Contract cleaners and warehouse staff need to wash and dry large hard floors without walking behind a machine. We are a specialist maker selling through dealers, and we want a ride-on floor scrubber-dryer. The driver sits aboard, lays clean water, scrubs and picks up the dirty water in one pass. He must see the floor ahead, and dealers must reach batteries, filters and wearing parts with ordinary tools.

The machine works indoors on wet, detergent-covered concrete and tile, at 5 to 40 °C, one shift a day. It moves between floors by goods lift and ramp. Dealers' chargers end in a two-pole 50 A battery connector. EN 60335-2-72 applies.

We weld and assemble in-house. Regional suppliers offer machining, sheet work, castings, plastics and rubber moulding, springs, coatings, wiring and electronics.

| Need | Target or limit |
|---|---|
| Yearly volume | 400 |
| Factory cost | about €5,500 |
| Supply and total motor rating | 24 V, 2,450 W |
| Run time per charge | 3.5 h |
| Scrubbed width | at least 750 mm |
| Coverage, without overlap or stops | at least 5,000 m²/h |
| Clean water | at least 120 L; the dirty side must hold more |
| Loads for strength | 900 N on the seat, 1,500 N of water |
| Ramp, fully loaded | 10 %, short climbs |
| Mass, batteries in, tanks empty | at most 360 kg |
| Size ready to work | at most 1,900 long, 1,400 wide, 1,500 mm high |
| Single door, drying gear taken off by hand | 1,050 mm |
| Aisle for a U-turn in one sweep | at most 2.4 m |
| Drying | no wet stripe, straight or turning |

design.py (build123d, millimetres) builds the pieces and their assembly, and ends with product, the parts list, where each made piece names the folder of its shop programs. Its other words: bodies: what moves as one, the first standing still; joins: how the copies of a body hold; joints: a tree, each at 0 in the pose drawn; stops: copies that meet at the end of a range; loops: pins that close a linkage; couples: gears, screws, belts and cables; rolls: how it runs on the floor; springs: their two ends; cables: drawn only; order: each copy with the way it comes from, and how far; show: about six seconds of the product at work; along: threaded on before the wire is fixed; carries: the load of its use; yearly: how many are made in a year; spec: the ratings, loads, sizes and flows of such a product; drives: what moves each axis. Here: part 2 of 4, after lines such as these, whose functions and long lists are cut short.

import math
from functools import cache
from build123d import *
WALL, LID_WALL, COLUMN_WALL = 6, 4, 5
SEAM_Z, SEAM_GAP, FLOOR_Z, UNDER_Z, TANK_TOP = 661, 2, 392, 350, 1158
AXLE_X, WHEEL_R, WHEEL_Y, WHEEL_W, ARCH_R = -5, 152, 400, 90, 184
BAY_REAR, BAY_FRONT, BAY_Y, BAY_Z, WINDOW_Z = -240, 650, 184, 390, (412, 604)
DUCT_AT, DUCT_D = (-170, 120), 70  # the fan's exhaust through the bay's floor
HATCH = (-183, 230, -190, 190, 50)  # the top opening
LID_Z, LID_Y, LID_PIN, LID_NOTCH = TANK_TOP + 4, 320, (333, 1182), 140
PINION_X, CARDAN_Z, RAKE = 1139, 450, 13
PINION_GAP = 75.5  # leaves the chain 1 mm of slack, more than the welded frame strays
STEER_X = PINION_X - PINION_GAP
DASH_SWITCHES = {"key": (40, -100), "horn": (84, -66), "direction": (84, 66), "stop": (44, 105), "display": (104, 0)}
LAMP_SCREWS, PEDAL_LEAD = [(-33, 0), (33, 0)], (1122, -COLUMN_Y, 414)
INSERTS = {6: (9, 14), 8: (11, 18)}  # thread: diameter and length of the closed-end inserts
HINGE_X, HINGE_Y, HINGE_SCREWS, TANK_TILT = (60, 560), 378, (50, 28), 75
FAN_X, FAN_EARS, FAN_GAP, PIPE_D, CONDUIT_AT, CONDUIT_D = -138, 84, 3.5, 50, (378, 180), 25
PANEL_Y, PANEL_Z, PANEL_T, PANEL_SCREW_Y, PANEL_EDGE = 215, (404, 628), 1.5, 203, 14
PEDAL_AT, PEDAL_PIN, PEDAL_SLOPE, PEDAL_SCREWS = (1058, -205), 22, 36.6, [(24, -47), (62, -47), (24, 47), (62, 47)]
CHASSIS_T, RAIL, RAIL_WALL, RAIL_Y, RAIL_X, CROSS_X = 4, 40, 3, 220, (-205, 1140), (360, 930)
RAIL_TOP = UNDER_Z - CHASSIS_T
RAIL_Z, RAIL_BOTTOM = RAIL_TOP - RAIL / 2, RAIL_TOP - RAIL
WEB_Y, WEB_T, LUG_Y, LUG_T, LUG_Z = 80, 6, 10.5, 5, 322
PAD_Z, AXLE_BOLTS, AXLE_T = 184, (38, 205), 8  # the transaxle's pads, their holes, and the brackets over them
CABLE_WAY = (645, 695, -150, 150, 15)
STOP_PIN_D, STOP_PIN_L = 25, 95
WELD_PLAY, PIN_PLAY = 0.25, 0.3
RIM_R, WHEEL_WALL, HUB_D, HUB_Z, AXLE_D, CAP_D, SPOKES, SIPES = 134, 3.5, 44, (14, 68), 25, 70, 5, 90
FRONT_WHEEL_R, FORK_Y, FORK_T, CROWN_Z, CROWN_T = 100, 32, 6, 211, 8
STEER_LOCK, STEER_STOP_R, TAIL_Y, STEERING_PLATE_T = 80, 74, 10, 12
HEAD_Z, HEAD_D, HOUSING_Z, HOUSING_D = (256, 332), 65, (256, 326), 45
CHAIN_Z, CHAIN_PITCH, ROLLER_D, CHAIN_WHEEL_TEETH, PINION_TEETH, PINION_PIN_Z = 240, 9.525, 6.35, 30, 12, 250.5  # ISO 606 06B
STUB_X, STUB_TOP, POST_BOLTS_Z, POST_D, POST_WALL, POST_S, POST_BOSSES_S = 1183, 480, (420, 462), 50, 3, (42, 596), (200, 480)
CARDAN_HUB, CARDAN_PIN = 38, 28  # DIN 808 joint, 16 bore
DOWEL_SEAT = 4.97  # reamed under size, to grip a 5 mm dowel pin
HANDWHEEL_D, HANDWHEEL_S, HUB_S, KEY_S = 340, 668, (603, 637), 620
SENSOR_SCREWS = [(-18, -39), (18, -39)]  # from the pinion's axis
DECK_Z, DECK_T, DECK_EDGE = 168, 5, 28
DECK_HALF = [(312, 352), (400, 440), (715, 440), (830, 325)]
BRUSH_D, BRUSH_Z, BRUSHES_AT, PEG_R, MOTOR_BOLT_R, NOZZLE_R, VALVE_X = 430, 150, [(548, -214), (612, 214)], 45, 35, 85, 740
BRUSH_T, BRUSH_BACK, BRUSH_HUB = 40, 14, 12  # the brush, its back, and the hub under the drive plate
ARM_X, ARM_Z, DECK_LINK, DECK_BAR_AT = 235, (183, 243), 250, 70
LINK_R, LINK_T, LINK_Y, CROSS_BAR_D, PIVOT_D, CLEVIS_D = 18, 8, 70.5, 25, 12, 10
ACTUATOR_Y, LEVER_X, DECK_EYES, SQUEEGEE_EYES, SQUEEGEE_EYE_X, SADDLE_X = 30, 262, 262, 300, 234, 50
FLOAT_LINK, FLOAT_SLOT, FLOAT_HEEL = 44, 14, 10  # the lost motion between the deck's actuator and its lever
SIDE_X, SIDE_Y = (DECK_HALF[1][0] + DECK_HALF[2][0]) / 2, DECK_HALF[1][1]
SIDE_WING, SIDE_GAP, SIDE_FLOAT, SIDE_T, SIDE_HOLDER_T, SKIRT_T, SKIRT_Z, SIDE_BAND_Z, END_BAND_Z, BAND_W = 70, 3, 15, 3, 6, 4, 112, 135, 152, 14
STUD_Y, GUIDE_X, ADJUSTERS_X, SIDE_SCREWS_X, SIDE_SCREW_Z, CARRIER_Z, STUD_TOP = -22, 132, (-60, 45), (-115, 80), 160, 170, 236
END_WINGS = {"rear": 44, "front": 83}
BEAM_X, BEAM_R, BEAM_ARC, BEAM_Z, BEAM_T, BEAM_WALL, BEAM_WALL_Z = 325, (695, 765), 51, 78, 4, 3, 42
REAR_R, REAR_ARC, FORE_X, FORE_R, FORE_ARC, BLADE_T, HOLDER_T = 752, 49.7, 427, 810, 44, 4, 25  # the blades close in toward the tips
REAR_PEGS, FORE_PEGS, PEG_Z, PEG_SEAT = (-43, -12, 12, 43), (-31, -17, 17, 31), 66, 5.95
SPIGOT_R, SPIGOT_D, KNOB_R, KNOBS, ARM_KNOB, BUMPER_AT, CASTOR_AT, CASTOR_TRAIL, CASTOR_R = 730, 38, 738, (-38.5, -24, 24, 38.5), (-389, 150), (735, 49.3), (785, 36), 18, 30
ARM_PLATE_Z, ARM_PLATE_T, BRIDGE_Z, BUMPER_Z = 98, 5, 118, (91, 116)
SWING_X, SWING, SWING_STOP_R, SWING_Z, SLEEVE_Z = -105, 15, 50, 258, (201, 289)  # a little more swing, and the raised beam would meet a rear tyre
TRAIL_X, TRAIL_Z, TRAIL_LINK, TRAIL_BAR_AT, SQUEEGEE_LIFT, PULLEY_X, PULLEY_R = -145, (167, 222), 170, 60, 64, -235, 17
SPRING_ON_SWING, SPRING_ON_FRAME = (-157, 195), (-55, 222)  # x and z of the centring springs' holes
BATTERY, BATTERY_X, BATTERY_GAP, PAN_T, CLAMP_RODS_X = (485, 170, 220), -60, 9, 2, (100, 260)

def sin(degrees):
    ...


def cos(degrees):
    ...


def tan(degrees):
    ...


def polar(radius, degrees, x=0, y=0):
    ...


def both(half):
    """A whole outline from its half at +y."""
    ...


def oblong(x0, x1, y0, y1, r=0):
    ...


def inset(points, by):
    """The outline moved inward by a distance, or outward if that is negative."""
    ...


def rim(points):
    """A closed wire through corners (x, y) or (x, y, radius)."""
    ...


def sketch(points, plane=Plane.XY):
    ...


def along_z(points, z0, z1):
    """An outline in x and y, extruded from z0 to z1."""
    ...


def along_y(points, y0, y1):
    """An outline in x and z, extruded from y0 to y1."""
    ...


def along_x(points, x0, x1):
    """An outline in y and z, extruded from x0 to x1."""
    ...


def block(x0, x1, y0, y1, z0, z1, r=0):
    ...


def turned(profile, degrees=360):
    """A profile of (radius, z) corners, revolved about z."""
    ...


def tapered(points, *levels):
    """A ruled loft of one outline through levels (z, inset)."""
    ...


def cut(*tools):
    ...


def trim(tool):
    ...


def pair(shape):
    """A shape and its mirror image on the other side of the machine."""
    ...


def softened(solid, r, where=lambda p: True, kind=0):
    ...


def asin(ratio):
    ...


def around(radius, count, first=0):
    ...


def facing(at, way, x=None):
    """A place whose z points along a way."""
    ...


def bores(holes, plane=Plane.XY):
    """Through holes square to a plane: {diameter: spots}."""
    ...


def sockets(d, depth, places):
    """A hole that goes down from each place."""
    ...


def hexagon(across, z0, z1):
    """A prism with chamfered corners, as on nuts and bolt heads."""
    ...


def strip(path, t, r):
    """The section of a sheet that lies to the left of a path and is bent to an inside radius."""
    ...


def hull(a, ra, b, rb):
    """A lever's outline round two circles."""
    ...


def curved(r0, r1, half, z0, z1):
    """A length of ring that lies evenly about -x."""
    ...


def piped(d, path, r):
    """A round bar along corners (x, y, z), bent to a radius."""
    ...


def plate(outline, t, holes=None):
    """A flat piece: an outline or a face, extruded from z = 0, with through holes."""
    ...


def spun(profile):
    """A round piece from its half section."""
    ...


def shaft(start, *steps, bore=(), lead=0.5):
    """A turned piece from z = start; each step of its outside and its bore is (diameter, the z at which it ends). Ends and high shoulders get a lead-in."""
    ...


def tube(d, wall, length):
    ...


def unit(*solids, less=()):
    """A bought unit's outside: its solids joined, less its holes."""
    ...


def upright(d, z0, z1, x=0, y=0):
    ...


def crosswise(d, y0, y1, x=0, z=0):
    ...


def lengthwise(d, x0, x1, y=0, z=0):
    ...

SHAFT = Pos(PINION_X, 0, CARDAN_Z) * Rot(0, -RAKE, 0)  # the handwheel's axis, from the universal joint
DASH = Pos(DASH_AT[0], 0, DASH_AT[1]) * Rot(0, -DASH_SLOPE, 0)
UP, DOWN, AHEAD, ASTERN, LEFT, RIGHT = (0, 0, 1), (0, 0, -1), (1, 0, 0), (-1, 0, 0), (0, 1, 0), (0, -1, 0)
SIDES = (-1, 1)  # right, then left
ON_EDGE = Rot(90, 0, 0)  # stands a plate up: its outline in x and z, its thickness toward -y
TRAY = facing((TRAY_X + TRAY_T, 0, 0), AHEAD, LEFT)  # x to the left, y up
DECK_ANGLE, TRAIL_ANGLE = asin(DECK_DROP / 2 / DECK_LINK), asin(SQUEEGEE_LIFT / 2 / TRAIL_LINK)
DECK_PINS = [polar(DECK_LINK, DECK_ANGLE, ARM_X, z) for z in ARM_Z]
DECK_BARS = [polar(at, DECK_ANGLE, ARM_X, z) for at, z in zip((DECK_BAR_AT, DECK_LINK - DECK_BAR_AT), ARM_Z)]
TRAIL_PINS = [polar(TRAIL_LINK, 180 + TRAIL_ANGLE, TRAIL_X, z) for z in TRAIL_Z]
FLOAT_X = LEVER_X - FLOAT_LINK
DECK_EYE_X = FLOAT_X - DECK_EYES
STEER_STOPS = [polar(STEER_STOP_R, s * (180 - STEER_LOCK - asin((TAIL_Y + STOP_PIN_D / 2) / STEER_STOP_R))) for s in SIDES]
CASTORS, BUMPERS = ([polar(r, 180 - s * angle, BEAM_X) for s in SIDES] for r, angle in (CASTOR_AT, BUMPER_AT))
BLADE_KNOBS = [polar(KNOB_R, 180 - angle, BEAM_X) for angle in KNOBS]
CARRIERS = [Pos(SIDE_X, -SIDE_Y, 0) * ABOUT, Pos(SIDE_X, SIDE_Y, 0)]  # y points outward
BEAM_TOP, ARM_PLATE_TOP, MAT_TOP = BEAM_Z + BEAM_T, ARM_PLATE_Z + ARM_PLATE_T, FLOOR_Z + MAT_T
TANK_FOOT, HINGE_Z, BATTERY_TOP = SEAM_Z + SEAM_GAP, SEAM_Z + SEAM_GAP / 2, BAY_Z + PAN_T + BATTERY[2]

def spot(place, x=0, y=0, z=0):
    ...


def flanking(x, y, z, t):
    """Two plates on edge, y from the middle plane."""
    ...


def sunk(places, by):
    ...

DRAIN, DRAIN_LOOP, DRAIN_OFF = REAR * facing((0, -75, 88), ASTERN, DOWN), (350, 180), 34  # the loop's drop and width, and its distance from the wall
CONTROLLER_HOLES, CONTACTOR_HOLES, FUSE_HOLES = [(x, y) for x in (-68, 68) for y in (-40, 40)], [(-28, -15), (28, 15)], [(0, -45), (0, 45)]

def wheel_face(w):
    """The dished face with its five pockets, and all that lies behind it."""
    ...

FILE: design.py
def make_wheel_centre():
    back, lip, boss = 3, WHEEL_W - 3, HUB_D / 2 + WHEEL_WALL
    with BuildPart() as p:
        add(wheel_face(0) - wheel_face(WHEEL_WALL))
        trim(upright(2 * RIM_R - 2, 0, WHEEL_W))
        # the rim and the boss
        revolve(sketch([(RIM_R - 2.7, back), (RIM_R, back), (RIM_R - 0.75, lip, 1), (RIM_R - 3.7, lip, 1), (RIM_R - 4, 72)], Plane.XZ), Axis.Z)
        revolve(sketch([(HUB_D / 2, HUB_Z[0] + 4), (boss - 0.7, HUB_Z[0] + 4), (boss, 86), (HUB_D / 2, 86)], Plane.XZ), Axis.Z)
        # a rib behind each spoke and each pocket
        rib = along_x([(-0.8, 26), (0.8, 26), (1.35, 88), (-1.35, 88)], 0, RIM_R) & along_y([(boss - 1.5, 26), (RIM_R - 2, 44), (RIM_R - 2, 88), (boss - 1.5, 88)], -5, 5)
        behind_face = wheel_face(WHEEL_WALL / 2) + upright(2 * RIM_R, 0, 60)
        add([Rot(0, 0, 180 * k / SPOKES) * rib & behind_face for k in range(2 * SPOKES)])
        cut(turned([(0, HUB_Z[1]), (HUB_D / 2, HUB_Z[1]), (HUB_D / 2 + 0.25, WHEEL_W), (0, WHEEL_W)]))
    return p.part


def keyed(blank, bore, width, depth):
    """A hub with a keyway to DIN 6885."""
    with BuildPart() as p:
        add(blank)
        cut(block(0, bore / 2 + depth, -width / 2, width / 2, -200, 200))
    return p.part


def make_wheel_hub():  # knurled where the centre is moulded on
    return keyed(shaft(HUB_Z[0], (HUB_D, HUB_Z[1]), bore=[(AXLE_D + 0.02, HUB_Z[1])]), AXLE_D, 8.02, 3.3)


def make_tyre():
    """Stretched onto the rim and bonded."""
    with BuildPart() as p:
        revolve(sketch([(RIM_R - 0.4, 0), (WHEEL_R, 0, 6), (WHEEL_R, WHEEL_W, 6), (RIM_R - 1.2, WHEEL_W)], Plane.XZ), Axis.Z)
        cut(*[Rot(0, 0, 360 * (k + 0.5) / SIPES) * along_z([(WHEEL_R - 1.2, 0), (WHEEL_R + 1, -1.6), (WHEEL_R + 1, 1.6)], 0, WHEEL_W) for k in range(SIPES)])
    return p.part


def make_wheel_cap():
    """Its soft skirt is 0.5 larger than the wheel's bore."""
    seat = HUB_D / 2 + 0.5
    return spun([(0, 1.5), (seat - 2.4, 1.5), (seat - 2.2, -8), (seat - 0.8, -8), (seat - 0.08, -6.5), (seat + 0.02, 1.5), (CAP_D / 2 - 2.2, 1.5), (CAP_D / 2 - 2, 0), (CAP_D / 2, 0), (CAP_D / 2 - 0.2, 4, 2.5), (0, 4)])


# ---------------------------------------------------------------- the steering
def make_fork_crown():
    edge = FORK_Y + FORK_T + 6
    return plate(both([(42, edge, 8), (-42, edge, 8), (-42, TAIL_Y, 8), (-STEER_STOP_R - 12, TAIL_Y, 3)]), CROWN_T, {25 + WELD_PLAY: [(0, 0)]})


def make_fork_leg():
    return plate([(-36, CROWN_Z - FRONT_WHEEL_R), (-16, -18, 18), (16, -18, 18), (36, CROWN_Z - FRONT_WHEEL_R)], FORK_T, {12.5: [(0, 0)]})


def make_spindle():
    """The origin is its foot in the fork's crown; it ends in M20 x 1.5."""
    z = lambda height: height - CROWN_Z
    return shaft(0, (25, CROWN_T), (40, z(CHAIN_Z)), (32, z(HEAD_Z[0])), (25.01, z(HEAD_Z[1] - 1)), (17.8, z(HEAD_Z[1] + 1.7)), (20, z(HEAD_Z[1] + 13)))


def make_spindle_spacer():
    """Takes the nut's force from one inner ring to the other, past the balls."""
    length = HEAD_Z[1] - HEAD_Z[0] - 2 * 15
    return shaft(0, (32, length), bore=[(25.3, length)])


def pitch_radius(teeth):
    return CHAIN_PITCH / 2 / sin(180 / teeth)


def sprocket(teeth, first=0):
    """The outline of a sprocket for 06B chain: a seat for each roller and straight flanks."""
    r, seat, edges = pitch_radius(teeth), ROLLER_D / 2 + 0.08, []
    point = lambda k, x, y: Vector(x, y).rotate(Axis.Z, first + 360 * k / teeth)
    (x, y), flank = polar(seat, 115, r), Vector(*polar(3.4, 25))
    for k in range(teeth):
        edges += [Edge.make_line(point(k, x + flank.X, -y - flank.Y), point(k, x, -y)), Edge.make_three_point_arc(point(k, x, -y), point(k, r - seat, 0), point(k, x, y))]
        edges += [Edge.make_line(point(k, x, y), point(k, x + flank.X, y + flank.Y)), Edge.make_line(point(k, x + flank.X, y + flank.Y), point(k + 1, x + flank.X, -y - flank.Y))]
    return Face(Wire(edges))


def make_chain_wheel():
    return plate(sprocket(CHAIN_WHEEL_TEETH), 5, {32 + WELD_PLAY: [(0, 0)]})


def pinned(blank, d, heights):
    """A shaft with cross holes."""
    with BuildPart() as p:
        add(blank)
        bores({d: [(0, z) for z in heights]}, Plane.XZ)
    return p.part


def make_pinion_shaft():
    """The origin is the middle of the universal joint."""
    return pinned(shaft(CHAIN_Z - 2 - CARDAN_Z, (15.005, HOUSING_Z[1] - CARDAN_Z), (20, -CARDAN_HUB), (15.98, -17)), DOWEL_SEAT, (PINION_PIN_Z - CARDAN_Z, -CARDAN_PIN))


def make_steering_shaft():
    """The origin is the middle of the universal joint; it ends in M12."""
    with BuildPart() as p:
        add(shaft(17, (15.98, CARDAN_HUB), (20, HUB_S[0]), (15.98, HUB_S[1] - 1), (9.4, HUB_S[1] + 2.5), (12, HUB_S[1] + 20)))
        bores({DOWEL_SEAT: [(0, CARDAN_PIN)]}, Plane.XZ)
        cut(along_x(oblong(-2.5, 2.5, KEY_S - 14, KEY_S + 14, 2.5), 5, 9))  # key seat, DIN 6885 A 5 x 5 x 28
    return p.part


def make_post():
    with BuildPart() as p:
        add(tube(POST_D, POST_WALL, POST_S[1] - POST_S[0]))
        sockets(12 + WELD_PLAY, 5, [facing((-POST_D / 2, 0, s - POST_S[0]), ASTERN) for s in POST_BOSSES_S])
    return p.part


def make_post_cheek():
    """The origin is the lower bolt."""
    foot = POST_BOLTS_Z[0]
    on_post = lambda x, s, r: (spot(SHAFT, x, 0, s)[0] - STUB_X, spot(SHAFT, x, 0, s)[2] - foot, r)
    return plate([(-20, -18, 8), (20, -18, 8), (20, 62, 20), on_post(14, 170, 6), on_post(-14, 170, 6), on_post(-14, 65, 20), (-20, 30, 20)], 5, {11: [(0, z - foot) for z in POST_BOLTS_Z]})


def make_post_boss():  # tapped M6
    return shaft(0, (12, 13), bore=[(6, 13)], lead=0.3)


def make_post_bush():
    """Its flange is trapped between the post and the handwheel's hub or the universal joint."""
    return shaft(-25, (POST_D - 2 * POST_WALL + 0.1, 0), (POST_D, 3), bore=[(20.2, 3)])


# ---------------------------------------------------------------- the two parallel linkages
def link(length, bar_at):
    return plate(hull((0, 0), LINK_R, (length, 0), LINK_R), LINK_T, {PIVOT_D + 2: [(0, 0), (length, 0)], CROSS_BAR_D + WELD_PLAY: [(bar_at, 0)]})


def make_deck_link():
    return link(DECK_LINK, DECK_BAR_AT)


def make_squeegee_link():
    return link(TRAIL_LINK, TRAIL_BAR_AT)


def make_cross_bar():
    return spun(oblong(0, CROSS_BAR_D / 2, 0, 2 * (LINK_Y + LINK_T) - 2))


def make_lift_lever():
    eye = (LEVER_X - DECK_BARS[0][0], LUG_Z - DECK_BARS[0][1])
    return plate(hull((0, 0), 22, eye, 14), LINK_T, {CROSS_BAR_D + WELD_PLAY: [(0, 0)], CLEVIS_D + PIN_PLAY: [eye]})


def make_float_cheek():
    """The actuator's pin lifts at the slot's rear end, the origin. At work it stands in the slot's middle, and the deck floats under its own weight."""
    with BuildPart() as p:
        add(plate([(-FLOAT_HEEL, -13), (FLOAT_LINK + 12, -13, 12), (FLOAT_LINK + 12, 13, 12), (-FLOAT_HEEL, 13)], LUG_T, {CLEVIS_D + PIN_PLAY: [(FLOAT_LINK, 0)]}))
        with BuildSketch(), Locations((FLOAT_SLOT / 2, 0)):
            SlotCenterToCenter(FLOAT_SLOT - PIN_PLAY, CLEVIS_D + PIN_PLAY)
        extrude(amount=LUG_T, mode=Mode.SUBTRACT)
    return p.part


def make_float_sleeve():
    """Slides on the actuator's rod."""
    return shaft(0, (40, 30), bore=[(20.3, 30)])


def clipped_pin(d, grip, groove, width):
    """Bright bar with a groove for a DIN 6799 clip at each end."""
    a, b = grip + 0.3, grip + 0.3 + width
    return shaft(-b - 3, (d, -b), (groove, -a), (d, a), (groove, b), (d, b + 3))


def make_pivot_pin():
    return clipped_pin(PIVOT_D, WEB_Y + WEB_T, 9, 1.15)


def make_clevis_pin():
    return clipped_pin(CLEVIS_D, LUG_Y + LUG_T, 8, 1.05)


def fork_lug(foot, pins):
    """Stands on a plate and takes two pivot pins, one above the other."""
    top = pins[1][1] - foot + LINK_R
    return plate([(-28, 0), (28, 0), (LINK_R - 2, top, 16), (2 - LINK_R, top, 16)], WEB_T, {PIVOT_D + PIN_PLAY: [(0, z - foot) for _, z in pins]})


def make_deck_lug():
    return fork_lug(DECK_Z, DECK_PINS)


def make_arm_lug():
    return fork_lug(ARM_PLATE_TOP, TRAIL_PINS)


# ---------------------------------------------------------------- the brush deck
def end_path(end, out):
    """The line of the front or rear skirt, at a distance from the deck's edge and with the outside on its left."""
    edge = inset(both(DECK_HALF), -out)
    (x, y, _), s = (edge[3], 1) if end == "front" else (edge[0], -1)
    tip = polar(END_WINGS[end], 90 + s * 45, x, y)
    return [(a, s * b) for a, b in (tip, (x, y), (x, -y), (tip[0], -tip[1]))]


def side_path(out):
    """The line of a side skirt in its carrier's frame."""
    x = DECK_HALF[2][0] - SIDE_X + out * tan(22.5)
    tip = polar(SIDE_WING, -45, x, out)
    return [(-tip[0], tip[1]), (-x, out), (x, out), tip]


def along_path(path, leg, share, z):
    """A place that looks outward from one leg of a skirt's line."""
    a, b = Vector(*path[leg], z), Vector(*path[leg + 1], z)
    return facing(a + (b - a) * share, Vector(UP).cross(b - a), b - a)


def end_screws(end, out):
    path, wing = end_path(end, 0), 18 / END_WINGS[end]
    across = [along_path(path, 1, 0.5, END_BAND_Z) * Pos(x, 0) for x in (-220, 0, 220)]
    return sunk([along_path(path, 0, wing, END_BAND_Z), *across, along_path(path, 2, 1 - wing, END_BAND_Z)], -out)


def side_screws(out):  # a screw for the hook at each end of the band
    path = side_path(0)
    return sunk([along_path(path, 0, 0.4, SIDE_BAND_Z), along_path(path, 2, 0.6, SIDE_BAND_Z)], -out)


def carrier_screws(out):
    return [facing((-x, out, SIDE_SCREW_Z), LEFT) for x in SIDE_SCREWS_X]


MOTOR_BOLTS = [(x + a, y + b) for x, y in BRUSHES_AT for a, b in around(MOTOR_BOLT_R, 4, 45)]
NOZZLES = [(x, y - math.copysign(NOZZLE_R, y)) for x, y in BRUSHES_AT]
VALVE_SCREWS = [(VALVE_X + s * 26, s * 22) for s in SIDES]
DECK = Pos(SIDE_X, 0, DECK_Z)


def make_deck_plate():
    """A pan with eight flanges; the origin is the middle of its top face."""
    top = [p[:2] for p in inset(both(DECK_HALF), 2 * DECK_T)]
    local = lambda spots: [(x - SIDE_X, y) for x, y in spots]
    flange = strip([(0, -DECK_T), (DECK_T, -DECK_T), (DECK_T, -DECK_EDGE)], DECK_T, DECK_T)
    with BuildPart() as p:
        extrude(sketch(local(top)), DECK_T, dir=DOWN)
        for a, b in zip(local(top), local([*top[1:], top[0]])):
            way = Vector(*b) - Vector(*a)
            add(facing(a, UP, Vector(UP).cross(way)) * along_y(flange, 2 - way.length, -2))
        studs = [spot(place, x, STUD_Y)[:2] for place in CARRIERS for x in (0, -GUIDE_X)]
        bores({50.2: local(BRUSHES_AT), 9: local(MOTOR_BOLTS), 12.3: local(NOZZLES), 5: local(VALVE_SCREWS), 8 + WELD_PLAY: local(studs)})
        sockets(5, DECK_T + 2, [DECK.inverse() * place for end in END_WINGS for place in end_screws(end, 0)])
    return p.part


def wrapped(path, t, r, z0, z1, hole, screws):
    """A strip on edge along a skirt's line, with its screw holes."""
    with BuildPart() as p:
        extrude(sketch(strip(path, t, r), Plane.XY.offset(z0)), z1 - z0, dir=UP)
        sockets(hole, t + 1, screws)
    return p.part


def end_piece(end, out, t, z0, z1):
    """The origin is the deck's."""
    path = [(x - SIDE_X, y) for x, y in end_path(end, out)]
    return wrapped(path, t, 2 * DECK_T + out, z0 - DECK_Z, z1 - DECK_Z, 5.5, [DECK.inverse() * place for place in end_screws(end, out + t)])


def make_front_skirt():
    return end_piece("front", 0, SKIRT_T, SKIRT_Z, END_BAND_Z + 10)


def make_rear_skirt():
    return end_piece("rear", 0, SKIRT_T, SKIRT_Z, END_BAND_Z + 10)


def make_front_band():
    return end_piece("front", SKIRT_T, 1, END_BAND_Z - BAND_W / 2, END_BAND_Z + BAND_W / 2)


def make_rear_band():
    return end_piece("rear", SKIRT_T, 1, END_BAND_Z - BAND_W / 2, END_BAND_Z + BAND_W / 2)


HOLDER_OUT = SIDE_GAP + SIDE_HOLDER_T
SKIRT_OUT, BAND_OUT = HOLDER_OUT + SKIRT_T, HOLDER_OUT + SKIRT_T + 1


def make_side_carrier():
    """Floats on two studs with the side skirt."""
    with BuildPart() as p:
        add(along_x(strip([(-42, CARRIER_Z), (HOLDER_OUT, CARRIER_Z), (HOLDER_OUT, SIDE_SCREW_Z - 7)], SIDE_T, SIDE_T), -148, 138))
        bores({12: [(0, STUD_Y), (-GUIDE_X, STUD_Y)], 6: [(-x, STUD_Y) for x in ADJUSTERS_X]})
        sockets(6.6, 4, carrier_screws(HOLDER_OUT + SIDE_T))
    return p.part


def make_skirt_holder():
    with BuildPart() as p:
        add(wrapped(side_path(SIDE_GAP), SIDE_HOLDER_T, SIDE_HOLDER_T, SIDE_BAND_Z - 10, CARRIER_Z - 3, 5, side_screws(HOLDER_OUT)))
        sockets(6, SIDE_HOLDER_T + 1, carrier_screws(HOLDER_OUT))
    return p.part


def make_side_skirt():
    return wrapped(side_path(HOLDER_OUT), SKIRT_T, 2 * SIDE_HOLDER_T, SKIRT_Z, SIDE_SCREW_Z - 8, 5.5, side_screws(SKIRT_OUT))


def make_side_band():
    """One half of the band that the latch draws taut over the skirt; the origin lies at its middle height."""
    path = [*side_path(SKIRT_OUT)[:2], (-18, SKIRT_OUT)]
    return wrapped(path, 1, 2 * SIDE_HOLDER_T + SKIRT_T, -BAND_W / 2, BAND_W / 2, 5.5, [Pos(0, 0, -SIDE_BAND_Z) * place for place in side_screws(BAND_OUT)[:1]])


BUSH_TOP = CARRIER_Z + SIDE_T + 6 - DECK_Z


def make_spring_stud():
    """Bright bar, welded from under the deck; it ends in M6 for the spring's washer."""
    top = STUD_TOP - DECK_Z
    return shaft(-DECK_T, (8, top), (4.6, top + 2), (6, top + 12))


def make_guide_stud():
    return shaft(-DECK_T, (8, 58))


def guide(bore, top):
    """Turned from hexagon bar, and silver soldered into the side carrier."""
    with BuildPart() as p:
        revolve(sketch([(0, -SIDE_T), (5.7, -SIDE_T), (5.97, 0.4 - SIDE_T), (5.97, 0), (5.2, 0), (5.2, top), (0, top)], Plane.XZ), Axis.Z)
        extrude(sketch(around(7 / cos(30), 6)), 6, dir=UP)
        bores({bore: [(0, 0)]})
    return p.part


def make_guide_sleeve():
    """Runs up inside the spring, long enough not to cock, and ends the skirt's rise at the washer."""
    return guide(8.2, STUD_TOP - SIDE_FLOAT - CARRIER_Z - SIDE_T)


def make_guide_bush():
    """Only keeps the skirt from turning; its play takes up the spacing of the studs."""
    return guide(9, 8)


def make_skirt_spring():
    return tube(13.4, 1.2, STUD_TOP - DECK_Z - BUSH_TOP)


def make_brush_hub():
    """The origin is the middle of the brush's back."""
    return keyed(shaft(-BRUSH_HUB, (40, 4), (48, 10), bore=[(20.02, 10)]), 20, 6.02, 2.8)


def make_drive_plate():
    return plate(Face(Wire.make_circle(PEG_R + 18)), 4, {40 + WELD_PLAY: [(0, 0)], 16.5: around(PEG_R, 3)})


# ---------------------------------------------------------------- the squeegee
def make_swing_bracket():
    """The origin is on the post's axis in its top face; a slot round the stop pin limits the swing."""
    y, back, low = WEB_Y + WEB_T, TRAIL_X - 20 - SWING_X, TRAIL_Z[0] - LINK_R - SWING_Z
    with BuildPart() as p:
        add(along_x(strip([(y, low), (y, 0), (-y, 0), (-y, low)], WEB_T, 9), back, 40))
        trim(along_y([(back, 0), (back, low, 18), (back + 42, low, 20), (40, -40), (40, 0)], -y, y))
        bores({40 + WELD_PLAY: [(0, 0)]})
        with BuildSketch():
            SlotArc(Edge.make_circle(SWING_STOP_R, start_angle=269.9 - SWING + 0.5, end_angle=270.1 + SWING - 0.5), STOP_PIN_D + 0.6)
        extrude(amount=-WEB_T, mode=Mode.SUBTRACT)
        bores({PIVOT_D + PIN_PLAY: [(TRAIL_X - SWING_X, z - SWING_Z) for z in TRAIL_Z], 6: [(SPRING_ON_SWING[0] - SWING_X, SPRING_ON_SWING[1] - SWING_Z)]}, Plane.XZ)
    return p.part


def make_swing_sleeve():
    return shaft(0, (40, SLEEVE_Z[1] - SLEEVE_Z[0]), bore=[(28, SLEEVE_Z[1] - SLEEVE_Z[0])])


SPRING_ENDS = [((SPRING_ON_SWING[0], s * (WEB_Y + WEB_T), SPRING_ON_SWING[1]), (SPRING_ON_FRAME[0], s * (RAIL_Y + RAIL / 2), SPRING_ON_FRAME[1])) for s in SIDES]
SPRING_HOOK = 6


def make_centring_spring():
    # a hook at each end goes through a hole in the swing bracket and in the axle bracket; only the coils are drawn
    return tube(16, 2.2, round(math.dist(*SPRING_ENDS[0])) - 2 * SPRING_HOOK)


def make_pulley():
    r = PULLEY_R
    return spun([(5.1, -10), (r + 4, -10), (r + 4, -2.5), (r, -2.5), (r, 2.5), (r + 4, 2.5), (r + 4, 10), (5.1, 10)])


def make_arm_plate():
    """The beam slides into its two open slots; the origin is between them."""
    y, nose = ARM_KNOB[1], round(TRAIL_PINS[0][0]) + 36 - ARM_KNOB[0]
    half = [(nose, WEB_Y + WEB_T + 12, 12), (22, y + 26, 15), (-22, y + 26, 8), (-22, y + 5.5, 2), (5.5, y + 5.5, 5.5), (5.5, y - 5.5, 5.5), (-22, y - 5.5, 2), (-22, 32, 8), (16, 32, 20)]
    return plate(both(half), ARM_PLATE_T)


def from_beam(spots):
    return [(x - BEAM_X, y) for x, y in spots]


def make_beam_plate():
    """The origin is the centre of its curve."""
    with BuildPart() as p:
        add(curved(*BEAM_R, BEAM_ARC, 0, BEAM_T))
        add([block(x - 30, x + 60, y - 27, y + 27, 0, BEAM_T) for x, y in from_beam(CASTORS)])
        fillet(p.edges().filter_by(Axis.Z), 10)
        bores({SPIGOT_D + WELD_PLAY: [(-SPIGOT_R, 0)], 9: from_beam(BLADE_KNOBS), 10.5: from_beam(CASTORS), 10 + WELD_PLAY: from_beam(BUMPERS)})
    return p.part


def make_rear_wall():
    return unit(curved(REAR_R + BLADE_T, REAR_R + BLADE_T + BEAM_WALL, REAR_ARC, BEAM_WALL_Z, BEAM_Z))


def make_front_wall():
    return unit(curved(FORE_R - BLADE_T - BEAM_WALL, FORE_R - BLADE_T, FORE_ARC, BEAM_WALL_Z, BEAM_Z))


def pegs(radius, angles, way):
    """Places on a blade's face that look away from the centre of its curve, or toward it."""
    return [Rot(0, 0, 180 - angle) * facing((radius, 0, PEG_Z), way) for angle in angles]


def make_rear_blade():
    with BuildPart() as p:
        add(curved(REAR_R, REAR_R + BLADE_T, REAR_ARC, 0, BEAM_Z))
        sockets(6, BLADE_T + 1, pegs(REAR_R + BLADE_T, REAR_PEGS, AHEAD))
    return p.part


def make_front_blade():
    """Notches in its edge let the water in."""
    with BuildPart() as p:
        add(curved(FORE_R - BLADE_T, FORE_R, FORE_ARC, 0, BEAM_Z))
        sockets(6, BLADE_T + 1, pegs(FORE_R - BLADE_T, FORE_PEGS, ASTERN))
        cut(*[Rot(0, 0, angle) * curved(FORE_R - 10, FORE_R + 10, 0.2, 0, 12) for angle in range(-35, 36, 10)])
    return p.part


def make_blade_holder():
    """A crescent that carries both blades on pegs and draws them up into the beam."""
    fore, foot = Pos(FORE_X - BEAM_X, 0), BEAM_Z - HOLDER_T
    with BuildPart() as p:
        add(curved(600, REAR_R, REAR_ARC - 0.5, foot, BEAM_Z))
        cut(fore * upright(2 * FORE_R, 0, BEAM_Z))
        bores({32: [(-SPIGOT_R, 0)], 8: from_beam(BLADE_KNOBS)})
        sockets(PEG_SEAT, 8, [*pegs(REAR_R, REAR_PEGS, AHEAD), *[fore * place for place in pegs(FORE_R, FORE_PEGS, ASTERN)]])
    return p.part


def make_spigot():  # for hose of 38 bore
    return tube(SPIGOT_D, 2, 90)


def make_knob_boss():  # tapped M10; the thread is chased after welding
    return shaft(0, (25, ARM_PLATE_Z - BEAM_TOP), bore=[(10, ARM_PLATE_Z - BEAM_TOP)])


def make_bumper_axle():  # ends in M8
    top = BUMPER_Z[1] + 0.5 - BEAM_TOP
    return shaft(-BEAM_T + 0.5, (10, 0), (20, BUMPER_Z[0] - BEAM_TOP), (12, top), (6.2, top + 2.2), (8, top + 13))


def make_castor_bridge():
    """Traps the castor's thumb nut, which shows in its two windows."""
    t, top = 3, BRIDGE_Z - BEAM_TOP + 3
    with BuildPart() as p:
        add(along_x(strip([(19, 0), (19, top), (-19, top), (-19, 0)], t, t), -23, 23))
        cut(*pair(block(-12, 12, 12, 20, 18, top)))
        bores({10.5: [(0, 0)]})
    return p.part


# ---------------------------------------------------------------- standard parts
HEADS = {"hex": {6: (10, 4), 8: (13, 5.3), 10: (16, 6.4), 12: (18, 7.5)}, "button": {4: (7.6, 2.2), 5: (9.5, 2.75), 6: (10.5, 3.3)}, "pan": {3: (5.6, 2.4)}}
LOCK_NUTS = {6: (10, 5.2, 7), 8: (13, 6.8, 9.2), 10: (16, 8.4, 11.4), 12: (18, 10.8, 14.4)}


def make_screw(head, d, length):
    across, high = HEADS[head][d]
    shank = turned([(0, -length), (d / 2 - 0.4, -length), (d / 2, 0.6 - length), (d / 2, 0), (0, 0)])
    if head == "hex":
        return unit(shank, hexagon(across, 0, high))
    dome = turned([(0, 0), (across / 2, 0), (across / 2, high * 0.6, high * 0.4), (across / 4, high), (0, high)])
    return unit(shank, dome, less=[along_z(around(d * 0.36, 6), high * 0.4, high)])


def make_lock_nut(d):
    across, body, high = LOCK_NUTS[d]
    return unit(hexagon(across, 0, body), upright(across * 0.92, body, high), less=[upright(d, 0, high)])


def make_thin_nut(d, across, high):
    return unit(hexagon(across, 0, high), less=[upright(d, 0, high)])


def make_wing_nut():
    wings = along_y([(-7, 3.7), (7, 3.7), (15.6, 10.4), (20, 18.4), (13.6, 20.8), (5, 10.4), (-5, 10.4), (-13.6, 20.8), (-20, 18.4), (-15.6, 10.4)], -1.6, 1.6)
    return unit(turned([(0, 0), (8, 0), (6.4, 10.4), (0, 10.4)]), wings, less=[upright(8, 0, 21)])


def make_ring(bore, d, high):
    return spun(oblong(bore / 2, d / 2, 0, high))


def make_dowel(d, length):
    return shaft(0, (d, length), lead=0.4)


def make_stud_bar(d, length):
    return shaft(-length, (d, 0))


def make_clip(groove, d, t):
    return unit(upright(d, 0, t), less=[upright(groove, 0, t), along_z([(0, -groove * 0.44), (d, -groove * 0.5), (d, groove * 0.5), (0, groove * 0.44)], 0, t)])


def make_insert(size):
    d, length = INSERTS[size]
    return unit(upright(d, -length, 0), less=[upright(size, 2 - length, 0)])


def make_flanged_bush(bore, d, length, flange):
    return spun([(bore / 2, -length), (d / 2, -length), (d / 2, 0), (flange / 2, 0), (flange / 2, 1), (bore / 2, 1)])


def make_key():
    return unit(along_x(oblong(-2.5, 2.5, -14, 14, 2.5), 0, 5))


def make_star_knob(d, arms, thread, stud):
    """A hand knob with a stud, or with a tapped hole if the stud is 0."""
    star = along_z([(*polar(d * r, 360 * (k + a) / arms), 3) for k in range(arms) for r, a in ((0.5, -0.13), (0.5, 0.13), (0.23, 0.5))], 14, 27)
    body = unit(softened(star, 2), turned([(0, 0), (11, 0), (12, 30, 3), (0, 30)]))
    return unit(body, upright(thread, -stud, 0)) if stud else unit(body, less=[upright(thread, 0, 27)])


def make_thumb_nut():
    top = BRIDGE_Z - BEAM_TOP - 0.5
    return unit(upright(18, 0, top), along_z([polar(15 - k % 2 * 1.5, 15 * k) for k in range(24)], top - 14, top - 1), less=[upright(10, 0, top)])


# ---------------------------------------------------------------- bought units
SHAFT_SEAT = WHEEL_Y - WHEEL_W + HUB_Z[0]
TRACTION_MOTOR = (145, -4)  # ahead of the axle and just below it


def make_transaxle():
    """Axle tubes, differential, gear case, motor and brake with its release lever; the origin is the axle's middle."""
    x, z = TRACTION_MOTOR
    pads = [block(-52, 52, s * AXLE_BOLTS[1] - 22, s * AXLE_BOLTS[1] + 22, 8, PAD_Z - WHEEL_R, 8) for s in SIDES]
    gears = Pos(0, 60) * ON_EDGE * Solid.extrude(hull((0, 0), 65, (x, z), 66), (0, 0, 55))
    lever = along_y([(x - 40, z + 44), (x - 34, z + 52), (x + 40, z + 8), (x + 92, z - 10), (x + 88, z - 22), (x + 34, z - 4)], -194, -190)
    holes = [upright(10, 10, PAD_Z - WHEEL_R, a * AXLE_BOLTS[0], s * AXLE_BOLTS[1]) for a in SIDES for s in SIDES]
    return unit(crosswise(58, -280, 280), crosswise(116, -40, 90), gears, crosswise(138, -150, 5, x, z), crosswise(108, -190, -150, x, z), lever, *pads, less=[*holes, *pair(crosswise(32.2, 180, 280))])


def make_half_shaft():
    """The origin is its shoulder; the key is 8 x 7."""
    end = HUB_Z[1] - HUB_Z[0] - 1
    return unit(shaft(180 - SHAFT_SEAT, (32, 0), (AXLE_D, end)), block(8, 15.5, -4, 4, 4, end - 4), less=[upright(8, end - 22, end)])


def make_front_tread():
    return spun([(84, -25), (FRONT_WHEEL_R, -25, 9), (FRONT_WHEEL_R, 25, 9), (84, 25)])


def make_front_wheel():
    ribs = [Rot(0, 0, 60 * k + 10) * block(20, 80, -2, 2, -20, 20) for k in range(6)]
    return unit(spun([(10.1, -28), (24, -28), (24, -5, 3), (76, -5, 3), (78, -24), (84, -24), (84, 24), (78, 24), (76, 5, 3), (24, 5, 3), (24, 28), (10.1, 28)]), *ribs)


def make_front_sleeve():
    return shaft(-FORK_Y, (28, -28.2), (20, 28.2), (28, FORK_Y), bore=[(12.1, FORK_Y)], lead=0.3)


def make_pinion():
    top = HEAD_Z[0] - CHAIN_Z
    return unit(plate(sprocket(PINION_TEETH), 5), upright(25, 5, top - 1), upright(20, 5, top), less=[upright(15.02, 0, top), crosswise(5, -13, 13, 0, PINION_PIN_Z - CHAIN_Z)])


def make_chain():
    """38 links; rollers and links are drawn as one band."""
    loop = lambda out, z0, z1: Pos(0, 0, z0) * Solid.extrude(hull((0, 0), pitch_radius(CHAIN_WHEEL_TEETH) + out, (PINION_GAP, 0), pitch_radius(PINION_TEETH) + out), (0, 0, z1 - z0))
    return unit(loop(4.1, -3, 8), less=[loop(-4.1, -3, 8), loop(2.4, 0, 5.4)])


def make_steering_sensor():
    """Its head looks at the magnet ring over the pinion's housing; the origin is on the steering plate, on the pinion's axis."""
    body = [block(-24, 24, -48, -30, 0, 3), block(-12, 12, -48, -30, 0, 36), block(-12, 12, -31, -24, 22, 36)]
    return unit(*body, less=[upright(4.5, 0, 3, x, y) for x, y in SENSOR_SCREWS])


def make_cardan_yoke():
    ears = [along_y([(-8, -15), (8, -15), (8, 8, 7.9), (-8, 8, 7.9)], y, y + 5.5) & upright(32, -20, 10) for y in (-15.5, 10)]
    return unit(upright(32, -CARDAN_HUB, -14), *ears, less=[upright(16, -CARDAN_HUB, -16), crosswise(8.06, -16, 16), crosswise(5, -16, 16, 0, -CARDAN_PIN)])


def make_cardan_cross():
    return unit(crosswise(8, -15, 15), lengthwise(8, -15, 15), crosswise(11, -9.9, 9.9), lengthwise(11, -9.9, 9.9))


def make_handwheel():
    """Three spokes and a spinner knob; the origin is the shaft's shoulder."""
    r, high, seat = HANDWHEEL_D / 2 - 14, HANDWHEEL_S - HUB_S[0], HUB_S[1] - HUB_S[0]
    hub = turned([(0, -3), (34, -3, 3), (38, 36, 20), (46, high - 4, 4), (0, high - 4)])
    spoke = Solid.make_loft([Plane.YZ.offset(x) * rim(oblong(-w, w, z0, z1, 6)) for x, w, z0, z1 in ((24, 18, 24, high - 11), (62, 16, 40, high - 7), (r, 13, high - 8, high + 7))], ruled=True)
    knob = Pos(r - 22, 0, high) * turned([(0, -6), (12, -6), (13, 58), (27, 66, 10), (27, 96, 14), (0, 99)])
    hollows = [upright(20.5, -3, 0), upright(16.02, 0, seat), block(0, 10.3, -2.51, 2.51, 0, seat), upright(44, seat, high)]
    return unit(hub, Pos(0, 0, high) * Solid.make_torus(r, 14), *[Rot(0, 0, 120 * k) * spoke for k in range(3)], knob, less=hollows)


def make_handwheel_cap():
    return spun([(0, 2), (20, 2), (20, -5), (22, -5), (22.5, -4), (22.5, 0), (34, 0), (32, 6, 3), (0, 7)])


def make_actuator():
    """The origin is the rear eye; the rod runs along x."""
    body = [crosswise(24, -10, 10), block(0, 18, -10, 10, -12, 12), along_x(oblong(-21, 21, -66, 20, 19), 16, 56), lengthwise(36, 56, 205), lengthwise(41, 56, 160, 0, -44)]
    return unit(*body, less=[crosswise(CLEVIS_D + 0.1, -10, 10), lengthwise(20.1, 58, 205)])


def make_actuator_rod():
    """The origin is its eye."""
    return unit(lengthwise(20, -170, 10), less=[crosswise(CLEVIS_D + 0.1, -20, 20)])

def make_saddle():
    """The origin is the middle of the tube that it holds."""
    top = RAIL_TOP - LUG_Z
    ears = [(-35, top - 2.5), (-20, top - 2.5), (-20, -20, 20), (20, -20, 20), (20, top - 2.5), (35, top - 2.5), (35, top), (18, top), (18, -18, 18), (-18, -18, 18), (-18, top), (-35, top)]
    return unit(along_x(ears, -8, 8), less=[upright(4.5, 0, top, 0, s * 28) for s in SIDES])


def make_gearmotor_head():
    """The origin is the middle of its foot."""
    body = turned([(0, -DECK_T), (25, -DECK_T), (25, 0), (46, 0), (46, 56), (58, 60, 3), (58, 116, 8), (0, 120)])
    return unit(body, less=[upright(25.1, -DECK_T, 40), *[upright(8, 0, 18, x, y) for x, y in around(MOTOR_BOLT_R, 4, 45)], lengthwise(100, 40, 80, 0, 80)])


def make_gearmotor_can():
    return unit(Pos(0, 0, 80) * Rot(0, 90, 0) * turned([(0, 40), (50, 40), (50, 230, 8), (0, 230)]))


def make_gearmotor_shaft():
    """The origin is the middle of the brush's back; the key is 6 x 6."""
    return unit(shaft(1 - BRUSH_HUB, (20, 10), (25, DECK_Z - BRUSH_Z + 40)), block(6, 12.5, -3, 3, 3 - BRUSH_HUB, 9), less=[upright(8, 1 - BRUSH_HUB, 23 - BRUSH_HUB)])


def make_brush():
    r, back = BRUSH_D / 2, -BRUSH_BACK
    disc = spun([(35, 0), (75, 0), (78, -8), (92, -8), (95, 0), (r - 10, 0, 5), (r - 10, back), (r - 15, back), (r, -BRUSH_T), (102, -BRUSH_T), (108, back), (35, back)])
    return unit(disc, *[upright(16, 0, 5, x, y) for x, y in around(PEG_R, 3)], less=[upright(12, back, 0, x, y) for x, y in around(NOZZLE_R, 6)])


def make_latch():
    """Base, hook loop and keeper of a toggle latch; x runs along the band."""
    loop = [piped(3.5, [(-25, s * 7, 6), (2, s * 7, 6), (26, s * 16, 6), (26, 0, 6)], 3) for s in SIDES]
    return unit(block(-54, -18, -7, 7, 0, 2), block(-36, -20, -9, 9, 2, 10, 2), *loop, block(18, 42, -7, 7, 0, 2, 2), block(21, 31, -5, 5, 2, 10, 2))


def make_latch_lever():
    return unit(block(-62, -36, -10, 10, 5, 9, 4), less=[block(-56, -40, -5, 5, 5, 9, 2)])


def make_valve():
    ports = [lengthwise(12, -45, 0, 0, 22), crosswise(12, -38, 38, 0, 22)]
    return unit(block(-34, 34, -30, 30, 0, 3, 5), block(-18, 18, -18, 18, 3, 38, 4), upright(32, 38, 76), *ports, less=[lengthwise(8, -45, 0, 0, 22), crosswise(8, -38, 38, 0, 22), *[upright(5.5, 0, 3, x - VALVE_X, y) for x, y in VALVE_SCREWS]])


def elbow(d, bore, depth, rise, reach):
    """A flanged elbow: a spigot down through a wall, and a tail along x."""
    path = [(0, 0, -depth), (0, 0, rise), (reach, 0, rise)]
    return unit(piped(d, path, d * 0.6), upright(d + 10, 0, 4), less=[piped(bore, path, d * 0.6)])


def make_small_elbow():
    return elbow(12, 8, 10, 14, 26)


def make_suction_elbow():
    """The lid's stay cord is knotted through a hole in its spigot."""
    return unit(elbow(38, 32, 42, 58, 70), less=[lengthwise(5, -20, 20, 0, -26)])


FILLER_RISE, FILLER_OUT = 80, 62


def make_filler():
    neck, mouth = [(0, 0, -8), (0, 0, FILLER_OUT), (0, FILLER_RISE - 23, FILLER_OUT)], FILLER_RISE
    return unit(piped(50, neck, 30), upright(60, 0, 4), crosswise(76, mouth - 23, mouth, 0, FILLER_OUT), less=[piped(44, neck, 30), crosswise(44, mouth - 24, mouth, 0, FILLER_OUT), crosswise(70, mouth - 20, mouth, 0, FILLER_OUT)])


def make_filler_cap():
    return spun([(0, 0), (32, 0), (32, -16), (35, -16), (35, 0), (41, 0), (41, 10, 4), (0, 10)])


def make_tank_boss():
    return spun([(10, -26), (14, -26), (14, 0), (17, 0), (17, 4), (10, 4)])


def make_tap():
    way = [upright(14, -28, 25), lengthwise(8, 0, 45, 0, 22)]
    return unit(upright(20, -28, 0), upright(38, 0, 42), lengthwise(12, 0, 45, 0, 22), block(-30, 5, -5, 5, 42, 47, 3), less=way)


def make_drain_plug():
    return unit(upright(20, -28, 0), hexagon(19, 3, 14), upright(26, 0, 3))


def make_buffer():
    return spun([(0, -10), (4.5, -10), (5.7, -WALL - 0.5), (5, -WALL - 0.5), (5, 0), (20, 0), (20, SEAM_GAP), (0, SEAM_GAP)])


def make_stay_eye():
    return unit(upright(6, -10, 0), upright(14, 0, 4), Pos(0, 0, 13) * Rot(0, 90, 0) * Solid.make_torus(8.5, 2.5))


def make_drain_hose():
    """Corrugated, with an elbow cuff and a stoppered end; the origin is the middle of the cuff's flange."""
    (drop, width), off, r = DRAIN_LOOP, DRAIN_OFF, DRAIN_LOOP[1] / 2 - 5
    path = [(0, 0, -11), (0, 0, off), (drop, 0, off)]
    barb = turned([(17, -11), (19.1, -11), (19.8, -WALL - 0.5), (17, -WALL - 0.5)])
    bend = Pos(drop, -r, off) * Rot(0, 0, -90)
    ribs = [lengthwise(42, x, x + 7, y, off) for y, first in ((0, 70), (-2 * r, -110)) for x in range(first, drop - 6, 12)]
    ribs += [bend * Rot(0, 0, angle) * crosswise(42, -3.5, 3.5, r) for angle in range(4, 180, 8)]
    run = lambda d, end: [piped(d, path, 24), bend * Solid.make_torus(r, d / 2, major_angle=180), lengthwise(d, end, drop, -2 * r, off)]
    return unit(*run(38, -190), *ribs, barb, upright(48, 0, 4), lengthwise(44, -200, -125, -2 * r, off), less=run(32, -185))


def make_hose_clip():
    jaws = [(-25, 0), (25, 0), (25, DRAIN_OFF + 12), (22, DRAIN_OFF + 12), (22, DRAIN_OFF - 22, 22), (-22, DRAIN_OFF - 22, 22), (-22, DRAIN_OFF + 12), (-25, DRAIN_OFF + 12)]
    return unit(along_x(jaws, -10, 10), block(-30, 0, -9, 9, 0, 3, 4), less=[upright(6.6, 0, 3, -22)])


def make_fan():
    """Two stages, motor and exhaust horn; the origin is the middle of the tank's underside over it."""
    body = turned([(0, -192), (42, -192, 6), (42, -100), (72.5, -84, 5), (72.5, -FAN_GAP, 8), (24, -FAN_GAP), (24, -20), (0, -20)])
    ears = [Rot(0, 0, 30 + 120 * k) * block(60, FAN_EARS + 9, -9, 9, -9, 0, 4) - upright(122, -4, 1) for k in range(3)]
    horn = [(-32, 40, -58), (-32, DUCT_AT[1], -58), (-32, DUCT_AT[1], -130)]
    return unit(body, *ears, piped(46, horn, 30), less=[piped(41, horn, 30), *[upright(6.6, -9, 0, x, y) for x, y in around(FAN_EARS, 3, 30)]])


def make_float_cage():
    """Its slit collar clamps on the standpipe; a ball rises in the cage and shuts the air's way."""
    head = along_y([(-29, -25), (29, -25), (29, -8), (44, -8), (44, -25), (116, -25), (116, 34, 20), (-29, 34, 20)], -29, 29)
    slots = [Pos(80, 0) * Rot(0, 0, 30 * k) * block(-40, 40, -3, 3, -115, -40) for k in range(6)]
    collar = [upright(56, -50, -25), upright(58, -46, -34), lengthwise(9, -12, 14, -31, -40)]
    return unit(head, *collar, upright(72, -125, -22, 80), less=[upright(PIPE_D, -50, 0), block(-1, 1, 0, 28.2, -50, -30), upright(44, 0, 12), lengthwise(36, -10, 90, 0, 12), upright(40, -30, 12, 80), upright(66, -122, -28, 80), *slots])


def edging(edge, wall, lip, below, above):
    """A rubber channel that is pushed on round an opening; z = 0 is the wall's upper face."""
    return unit(along_z(inset(edge, -lip), -wall - below, above), less=[along_z(inset(edge, 2.5), -20, 20), along_z(inset(edge, -20), 0.3 - wall, 0) - along_z(edge, -20, 20)])


def make_lid_seal():
    """Its lip is drawn as the lid squeezes it."""
    return edging(oblong(*HATCH), WALL, 9, 2.5, LID_Z - TANK_TOP + 1.6)


def make_grommet_strip():
    return edging(oblong(*CABLE_WAY), CHASSIS_T, 3, 1.5, 1.5)


def make_grommet():
    return spun([(2.5, -8), (3.8, -8), (4.7, -COLUMN_WALL - 0.5), (4, -COLUMN_WALL - 0.5), (4, 0), (6.5, 0), (6.5, 2, 1.5), (2.5, 2)])


def make_lid_pin():
    return unit(upright(6, -10, 0), upright(8, 0, 6), upright(13, 6, 11.5), less=[along_z(around(2.3, 6), 8, 12)])


def make_beacon_base():
    return unit(turned([(0, 0), (57, 0), (56, 32, 2), (0, 32)]), upright(8, -14, 0))


def make_beacon_lens():
    ripples = [(52 - k * 0.1 - k % 2 * 0.8, 8 + 3 * k) for k in range(17)]
    return spun([(50, 0), (54, 0), (54, 6), *ripples, (49, 61, 4), (0, 62), (0, 59), (46, 58)])


PEDAL_ROLLER, PEDAL_R = (127, 32), 17  # from the heel pin
PEDAL_TRAVEL = math.degrees(math.atan2(PEDAL_ROLLER[1], PEDAL_ROLLER[0])) - asin((PEDAL_R + 4 - PEDAL_PIN) / math.hypot(*PEDAL_ROLLER))


def make_pedal_base():
    ears = [along_y([(-12, 4), (12, 4), (7, PEDAL_PIN + 7, 6), (-7, PEDAL_PIN + 7, 6)], y, y + 5) for y in (-30, 25)]
    base = along_z(both([(-24, 55, 6), (80, 55, 10), (95, 16, 10), (145, 16, 8)]), 0, 4)
    return unit(base, *ears, crosswise(6, -30, 30, 0, PEDAL_PIN), less=[upright(6.6, 0, 4, x, y) for x, y in PEDAL_SCREWS])


def make_treadle():
    """Tread, sensor case, lever and roller; the origin is the heel pin."""
    tread = Pos(-24, 0, 9) * Rot(0, -PEDAL_SLOPE, 0)
    ribs = [block(x, x + 5, -36, 36, 0, 2) for x in range(8, 150, 14)]
    case = [tread * solid for solid in (block(0, 156, -39, 39, -8, 0, 6), *ribs, along_y(oblong(66, 124, -44, -8, 8), -38, 20), crosswise(10, -41, -38, 76, -35), crosswise(10, -41, -38, 114, -17))]
    heel = along_y([(-20, 6), (-13, 4 - PEDAL_PIN), (9, 8 - PEDAL_PIN), (12, 26)], -24.7, 24.7)
    lever = Pos(0, 9) * ON_EDGE * Solid.extrude(hull((80, 52), 14, PEDAL_ROLLER, 9), (0, 0, 18))
    return unit(*case, heel, lever, crosswise(2 * PEDAL_R, -14, 14, *PEDAL_ROLLER), less=[crosswise(6.1, -25, 25), along_y([(-6, -30), (30, -30), (30, -4), (-6, 3.99 - PEDAL_PIN)], -25, 25)])


def make_headlamp():
    return unit(tapered(oblong(-48, 48, -45, 45, 12), (0, 0), (7, 5)), upright(39, -22, 0), less=[upright(6.6, 0, 7, *at) for at in LAMP_SCREWS])


def make_button(hole, bezel, d, high, deep):
    """A round panel switch or breaker."""
    return spun([(0, -deep), (hole / 2, -deep), (hole / 2, 0), (bezel / 2, 0), (bezel / 2, 3), (d / 2, 3), (d / 2, high, 1.5), (0, high)])


def make_ring_nut(thread, d, high):
    return unit(along_z(around(d / 2, 12), 0, high), less=[upright(thread, 0, high)])


def make_lever_switch():
    return unit(make_button(22, 28, 18, 8, 30), block(-2, 2, -9, 9, 8, 18, 1.5))


def make_stop_button():
    return spun([(0, -40), (11, -40), (11, 0), (14, 0), (14, 6), (9, 6), (9, 14), (19, 14), (19, 24, 6), (0, 26)])


def make_display():
    return unit(block(-23, 23, -42, 42, 0, 4, 5), upright(40, -20, 0))


def make_disconnect():
    """Behind the panel; the origin is on the panel's outer face."""
    face = -PANEL_T - 0.03
    body = [block(-8, 8, -28, 26, face - 10, face), block(-27, 27, -28, 24, -68, -6, 4), upright(20, face, 24), upright(6, 24, 36)]
    return unit(*body, less=[upright(5, face - 9, face, 0, s * 22) for s in SIDES])


def make_disconnect_knob():
    return unit(turned([(0, 24), (15, 24), (15, 46, 3), (26, 48, 3), (26, 66, 9), (0, 68)]), less=[upright(6, 24, 38)])


def make_charge_plug():
    """Two-pole 50 A connector in a panel clip."""
    barbs = [along_x([(s * 18, -9), (s * 19.1, -PANEL_T - 0.2), (s * 18, -PANEL_T - 0.2)], -6, 6) for s in SIDES]
    return unit(block(-8.4, 8.4, -18.4, 18.4, -22, 0), *barbs, block(-11, 11, -21, 21, 0, 30, 3), less=[block(-6, 6, y, y + 14, 10, 30, 2) for y in (-16, 2)])


def make_battery():
    """The origin is the middle of the lower edge of its rear end."""
    length, width, high = BATTERY
    posts = [upright(18, high, high + 20, length - 35, s * 45) for s in SIDES]
    return unit(tapered(oblong(0, length, -width / 2, width / 2, 8), (0, 2), (2, 0), (high, 0)), *posts, less=[block(x, x + 8, -40, 40, high - 50, high - 25) for x in (0, length - 8)])


def make_controller():
    fins = [block(x, x + 4, -48, 10, 34, 44) for x in range(-54, 54, 13)]
    return unit(block(-75, 75, -50, 50, 0, 3, 5), block(-60, 60, -50, 50, 3, 34, 5), *fins, *[upright(12, 34, 46, x, 32) for x in (-42, -14, 14, 42)], less=[upright(4.5, 0, 3, x, y) for x, y in CONTROLLER_HOLES])


def make_contactor():
    return unit(block(-34, 34, -22, 22, 0, 3, 3), block(-20, 20, -38, 38, 3, 52, 4), *[upright(10, 52, 66, s * 10, 22) for s in SIDES], less=[upright(4.5, 0, 3, x, y) for x, y in CONTACTOR_HOLES])


def make_fuse():
    return unit(block(-16, 16, -52, 52, 0, 3, 4), block(-14, 14, -38, 38, 3, 26, 3), *[upright(10, 26, 38, 0, s * 26) for s in SIDES], less=[upright(4.5, 0, 3, x, y) for x, y in FUSE_HOLES])


def make_seat_switch():
    return unit(block(-45, 45, -45, 45, 0, 1.5, 10))


def make_castor_fork():
    """The origin is on the floor under the stem."""
    legs = [along_y([(-CASTOR_TRAIL - 8, CASTOR_R - 8, 7), (-CASTOR_TRAIL + 9, CASTOR_R - 8, 7), (14, 56), (14, 72), (-28, 72)], y, y + 4) for y in (-17, 13)]
    return unit(block(-28, 14, -17, 17, 64, 72), *legs, crosswise(8, -17, 17, -CASTOR_TRAIL, CASTOR_R), upright(10, 72, BRIDGE_Z + 24))


def make_castor_wheel():
    return spun([(4.05, -12.8), (12, -12.8), (12, -12), (CASTOR_R, -12, 8), (CASTOR_R, 12, 8), (12, 12), (12, 12.8), (4.05, 12.8)])


def make_bumper_centre():
    high = BUMPER_Z[1] - BUMPER_Z[0]
    return spun([(6.1, 0), (13, 0), (13, 8), (44, 8), (44, 1), (50, 1), (50, high - 1), (44, high - 1), (42, high - 6), (13, high - 6), (13, high), (6.1, high)])


def make_bumper_tread():
    return spun([(50, 0), (60, 0, 4), (60, BUMPER_Z[1] - BUMPER_Z[0], 4), (50, BUMPER_Z[1] - BUMPER_Z[0])])


# ---------------------------------------------------------------- where each copy stands
WHEELS = [facing((AXLE_X, s * (WHEEL_Y - WHEEL_W), WHEEL_R), (0, s, 0), AHEAD) * Rot(0, 0, 8) for s in SIDES]
AXLE_PADS = [Pos(AXLE_X, s * AXLE_BOLTS[1], PAD_Z) * Rot(0, 0, 90 - 90 * s) for s in SIDES]
FRONT_AXLE = facing((STEER_X, 0, FRONT_WHEEL_R), RIGHT, AHEAD)
CARDAN = Pos(PINION_X, 0, CARDAN_Z)
BRUSHES = [Pos(x, y, BRUSH_Z) for x, y in BRUSHES_AT]
PIVOTS = [facing((x, 0, z), LEFT, UP) for x, z in [*[(ARM_X, z) for z in ARM_Z], *DECK_PINS, *[(TRAIL_X, z) for z in TRAIL_Z], *TRAIL_PINS]]
PIVOTS += [facing((x, HINGE_Y, HINGE_Z), AHEAD, RIGHT) for x in HINGE_X]
EYES = [(DECK_EYE_X, -ACTUATOR_Y), (SQUEEGEE_EYE_X, ACTUATOR_Y), (PULLEY_X, ACTUATOR_Y)]
CLEVISES = [facing((x, y, LUG_Z), LEFT, DOWN) for x, y in [*EYES, (LEVER_X, -ACTUATOR_Y), (FLOAT_X, -ACTUATOR_Y)]]
ARMS = [Pos(ARM_X, 0, ARM_Z[0]) * Rot(0, -DECK_ANGLE, 0), Pos(DECK_PINS[1][0], 0, DECK_PINS[1][1]) * Rot(0, 180 - DECK_ANGLE, 0)]
TRAILS = [Pos(TRAIL_X, 0, TRAIL_Z[0]) * Rot(0, 180 - TRAIL_ANGLE, 0), Pos(TRAIL_PINS[1][0], 0, TRAIL_PINS[1][1]) * Rot(0, -TRAIL_ANGLE, 0)]
BEAM, FORE = Pos(BEAM_X, 0, 0), Pos(FORE_X, 0, 0)
ON_TRAY = lambda at, out=0: TRAY * Pos(*at, out)
ON_DASH = {name: [DASH * Pos(*at, 2)] for name, at in DASH_SWITCHES.items()}
ON_BATTERY = [Pos(BATTERY_X, s * (BATTERY[1] + BATTERY_GAP) / 2, BAY_Z + PAN_T) for s in SIDES]


def ends(places, z, t):
    """Two rings on each shaft, z from its middle."""
    return [place * Pos(0, 0, at) for place in places for at in (-z - t, z)]


def on_carriers(*places):
    return [carrier * place for carrier in CARRIERS for place in places]


def behind_panel(place, t):
    return place * facing((0, 0, -t), DOWN)


def bearing_places(x, z, width):
    return [Pos(x, 0, z[0]), Pos(x, 0, z[1] - width)]


PLACES = {
    # frame
    "Chassis plate": [Pos(0, 0, RAIL_TOP)],
    "Grommet strip": [Pos(0, 0, UNDER_Z)],
    "Rail": [facing((RAIL_X[0], s * RAIL_Y, RAIL_Z), AHEAD, LEFT) for s in SIDES],
    "Cross member": [Pos(x, RAIL_Y - RAIL / 2, RAIL_Z) * ON_EDGE for x in CROSS_X],
    "Rear cross member": [Pos(SWING_X, RAIL_Y - RAIL / 2, RAIL_Z) * ON_EDGE],
    "Hanger web": flanking(ARM_X, WEB_Y, ARM_Z[0], WEB_T),
    "Axle bracket": AXLE_PADS,
    "Steering plate": [Pos(STEER_X, 0, RAIL_BOTTOM - STEERING_PLATE_T)],
    "Head tube": [Pos(STEER_X, 0, HEAD_Z[0])],
    "Pinion housing": [Pos(PINION_X, 0, HOUSING_Z[0])],
    "Stop pin": [*[Pos(STEER_X + x, y, RAIL_BOTTOM - STOP_PIN_L) for x, y in STEER_STOPS], Pos(SWING_X, -SWING_STOP_R, RAIL_TOP - STOP_PIN_L - 1)],
    "Post stub": [Pos(STUB_X, 0, RAIL_BOTTOM)],
    "Lug": [Pos(0, y, 0) * place for x, y in EYES for place in flanking(x, LUG_Y, LUG_Z, LUG_T)],
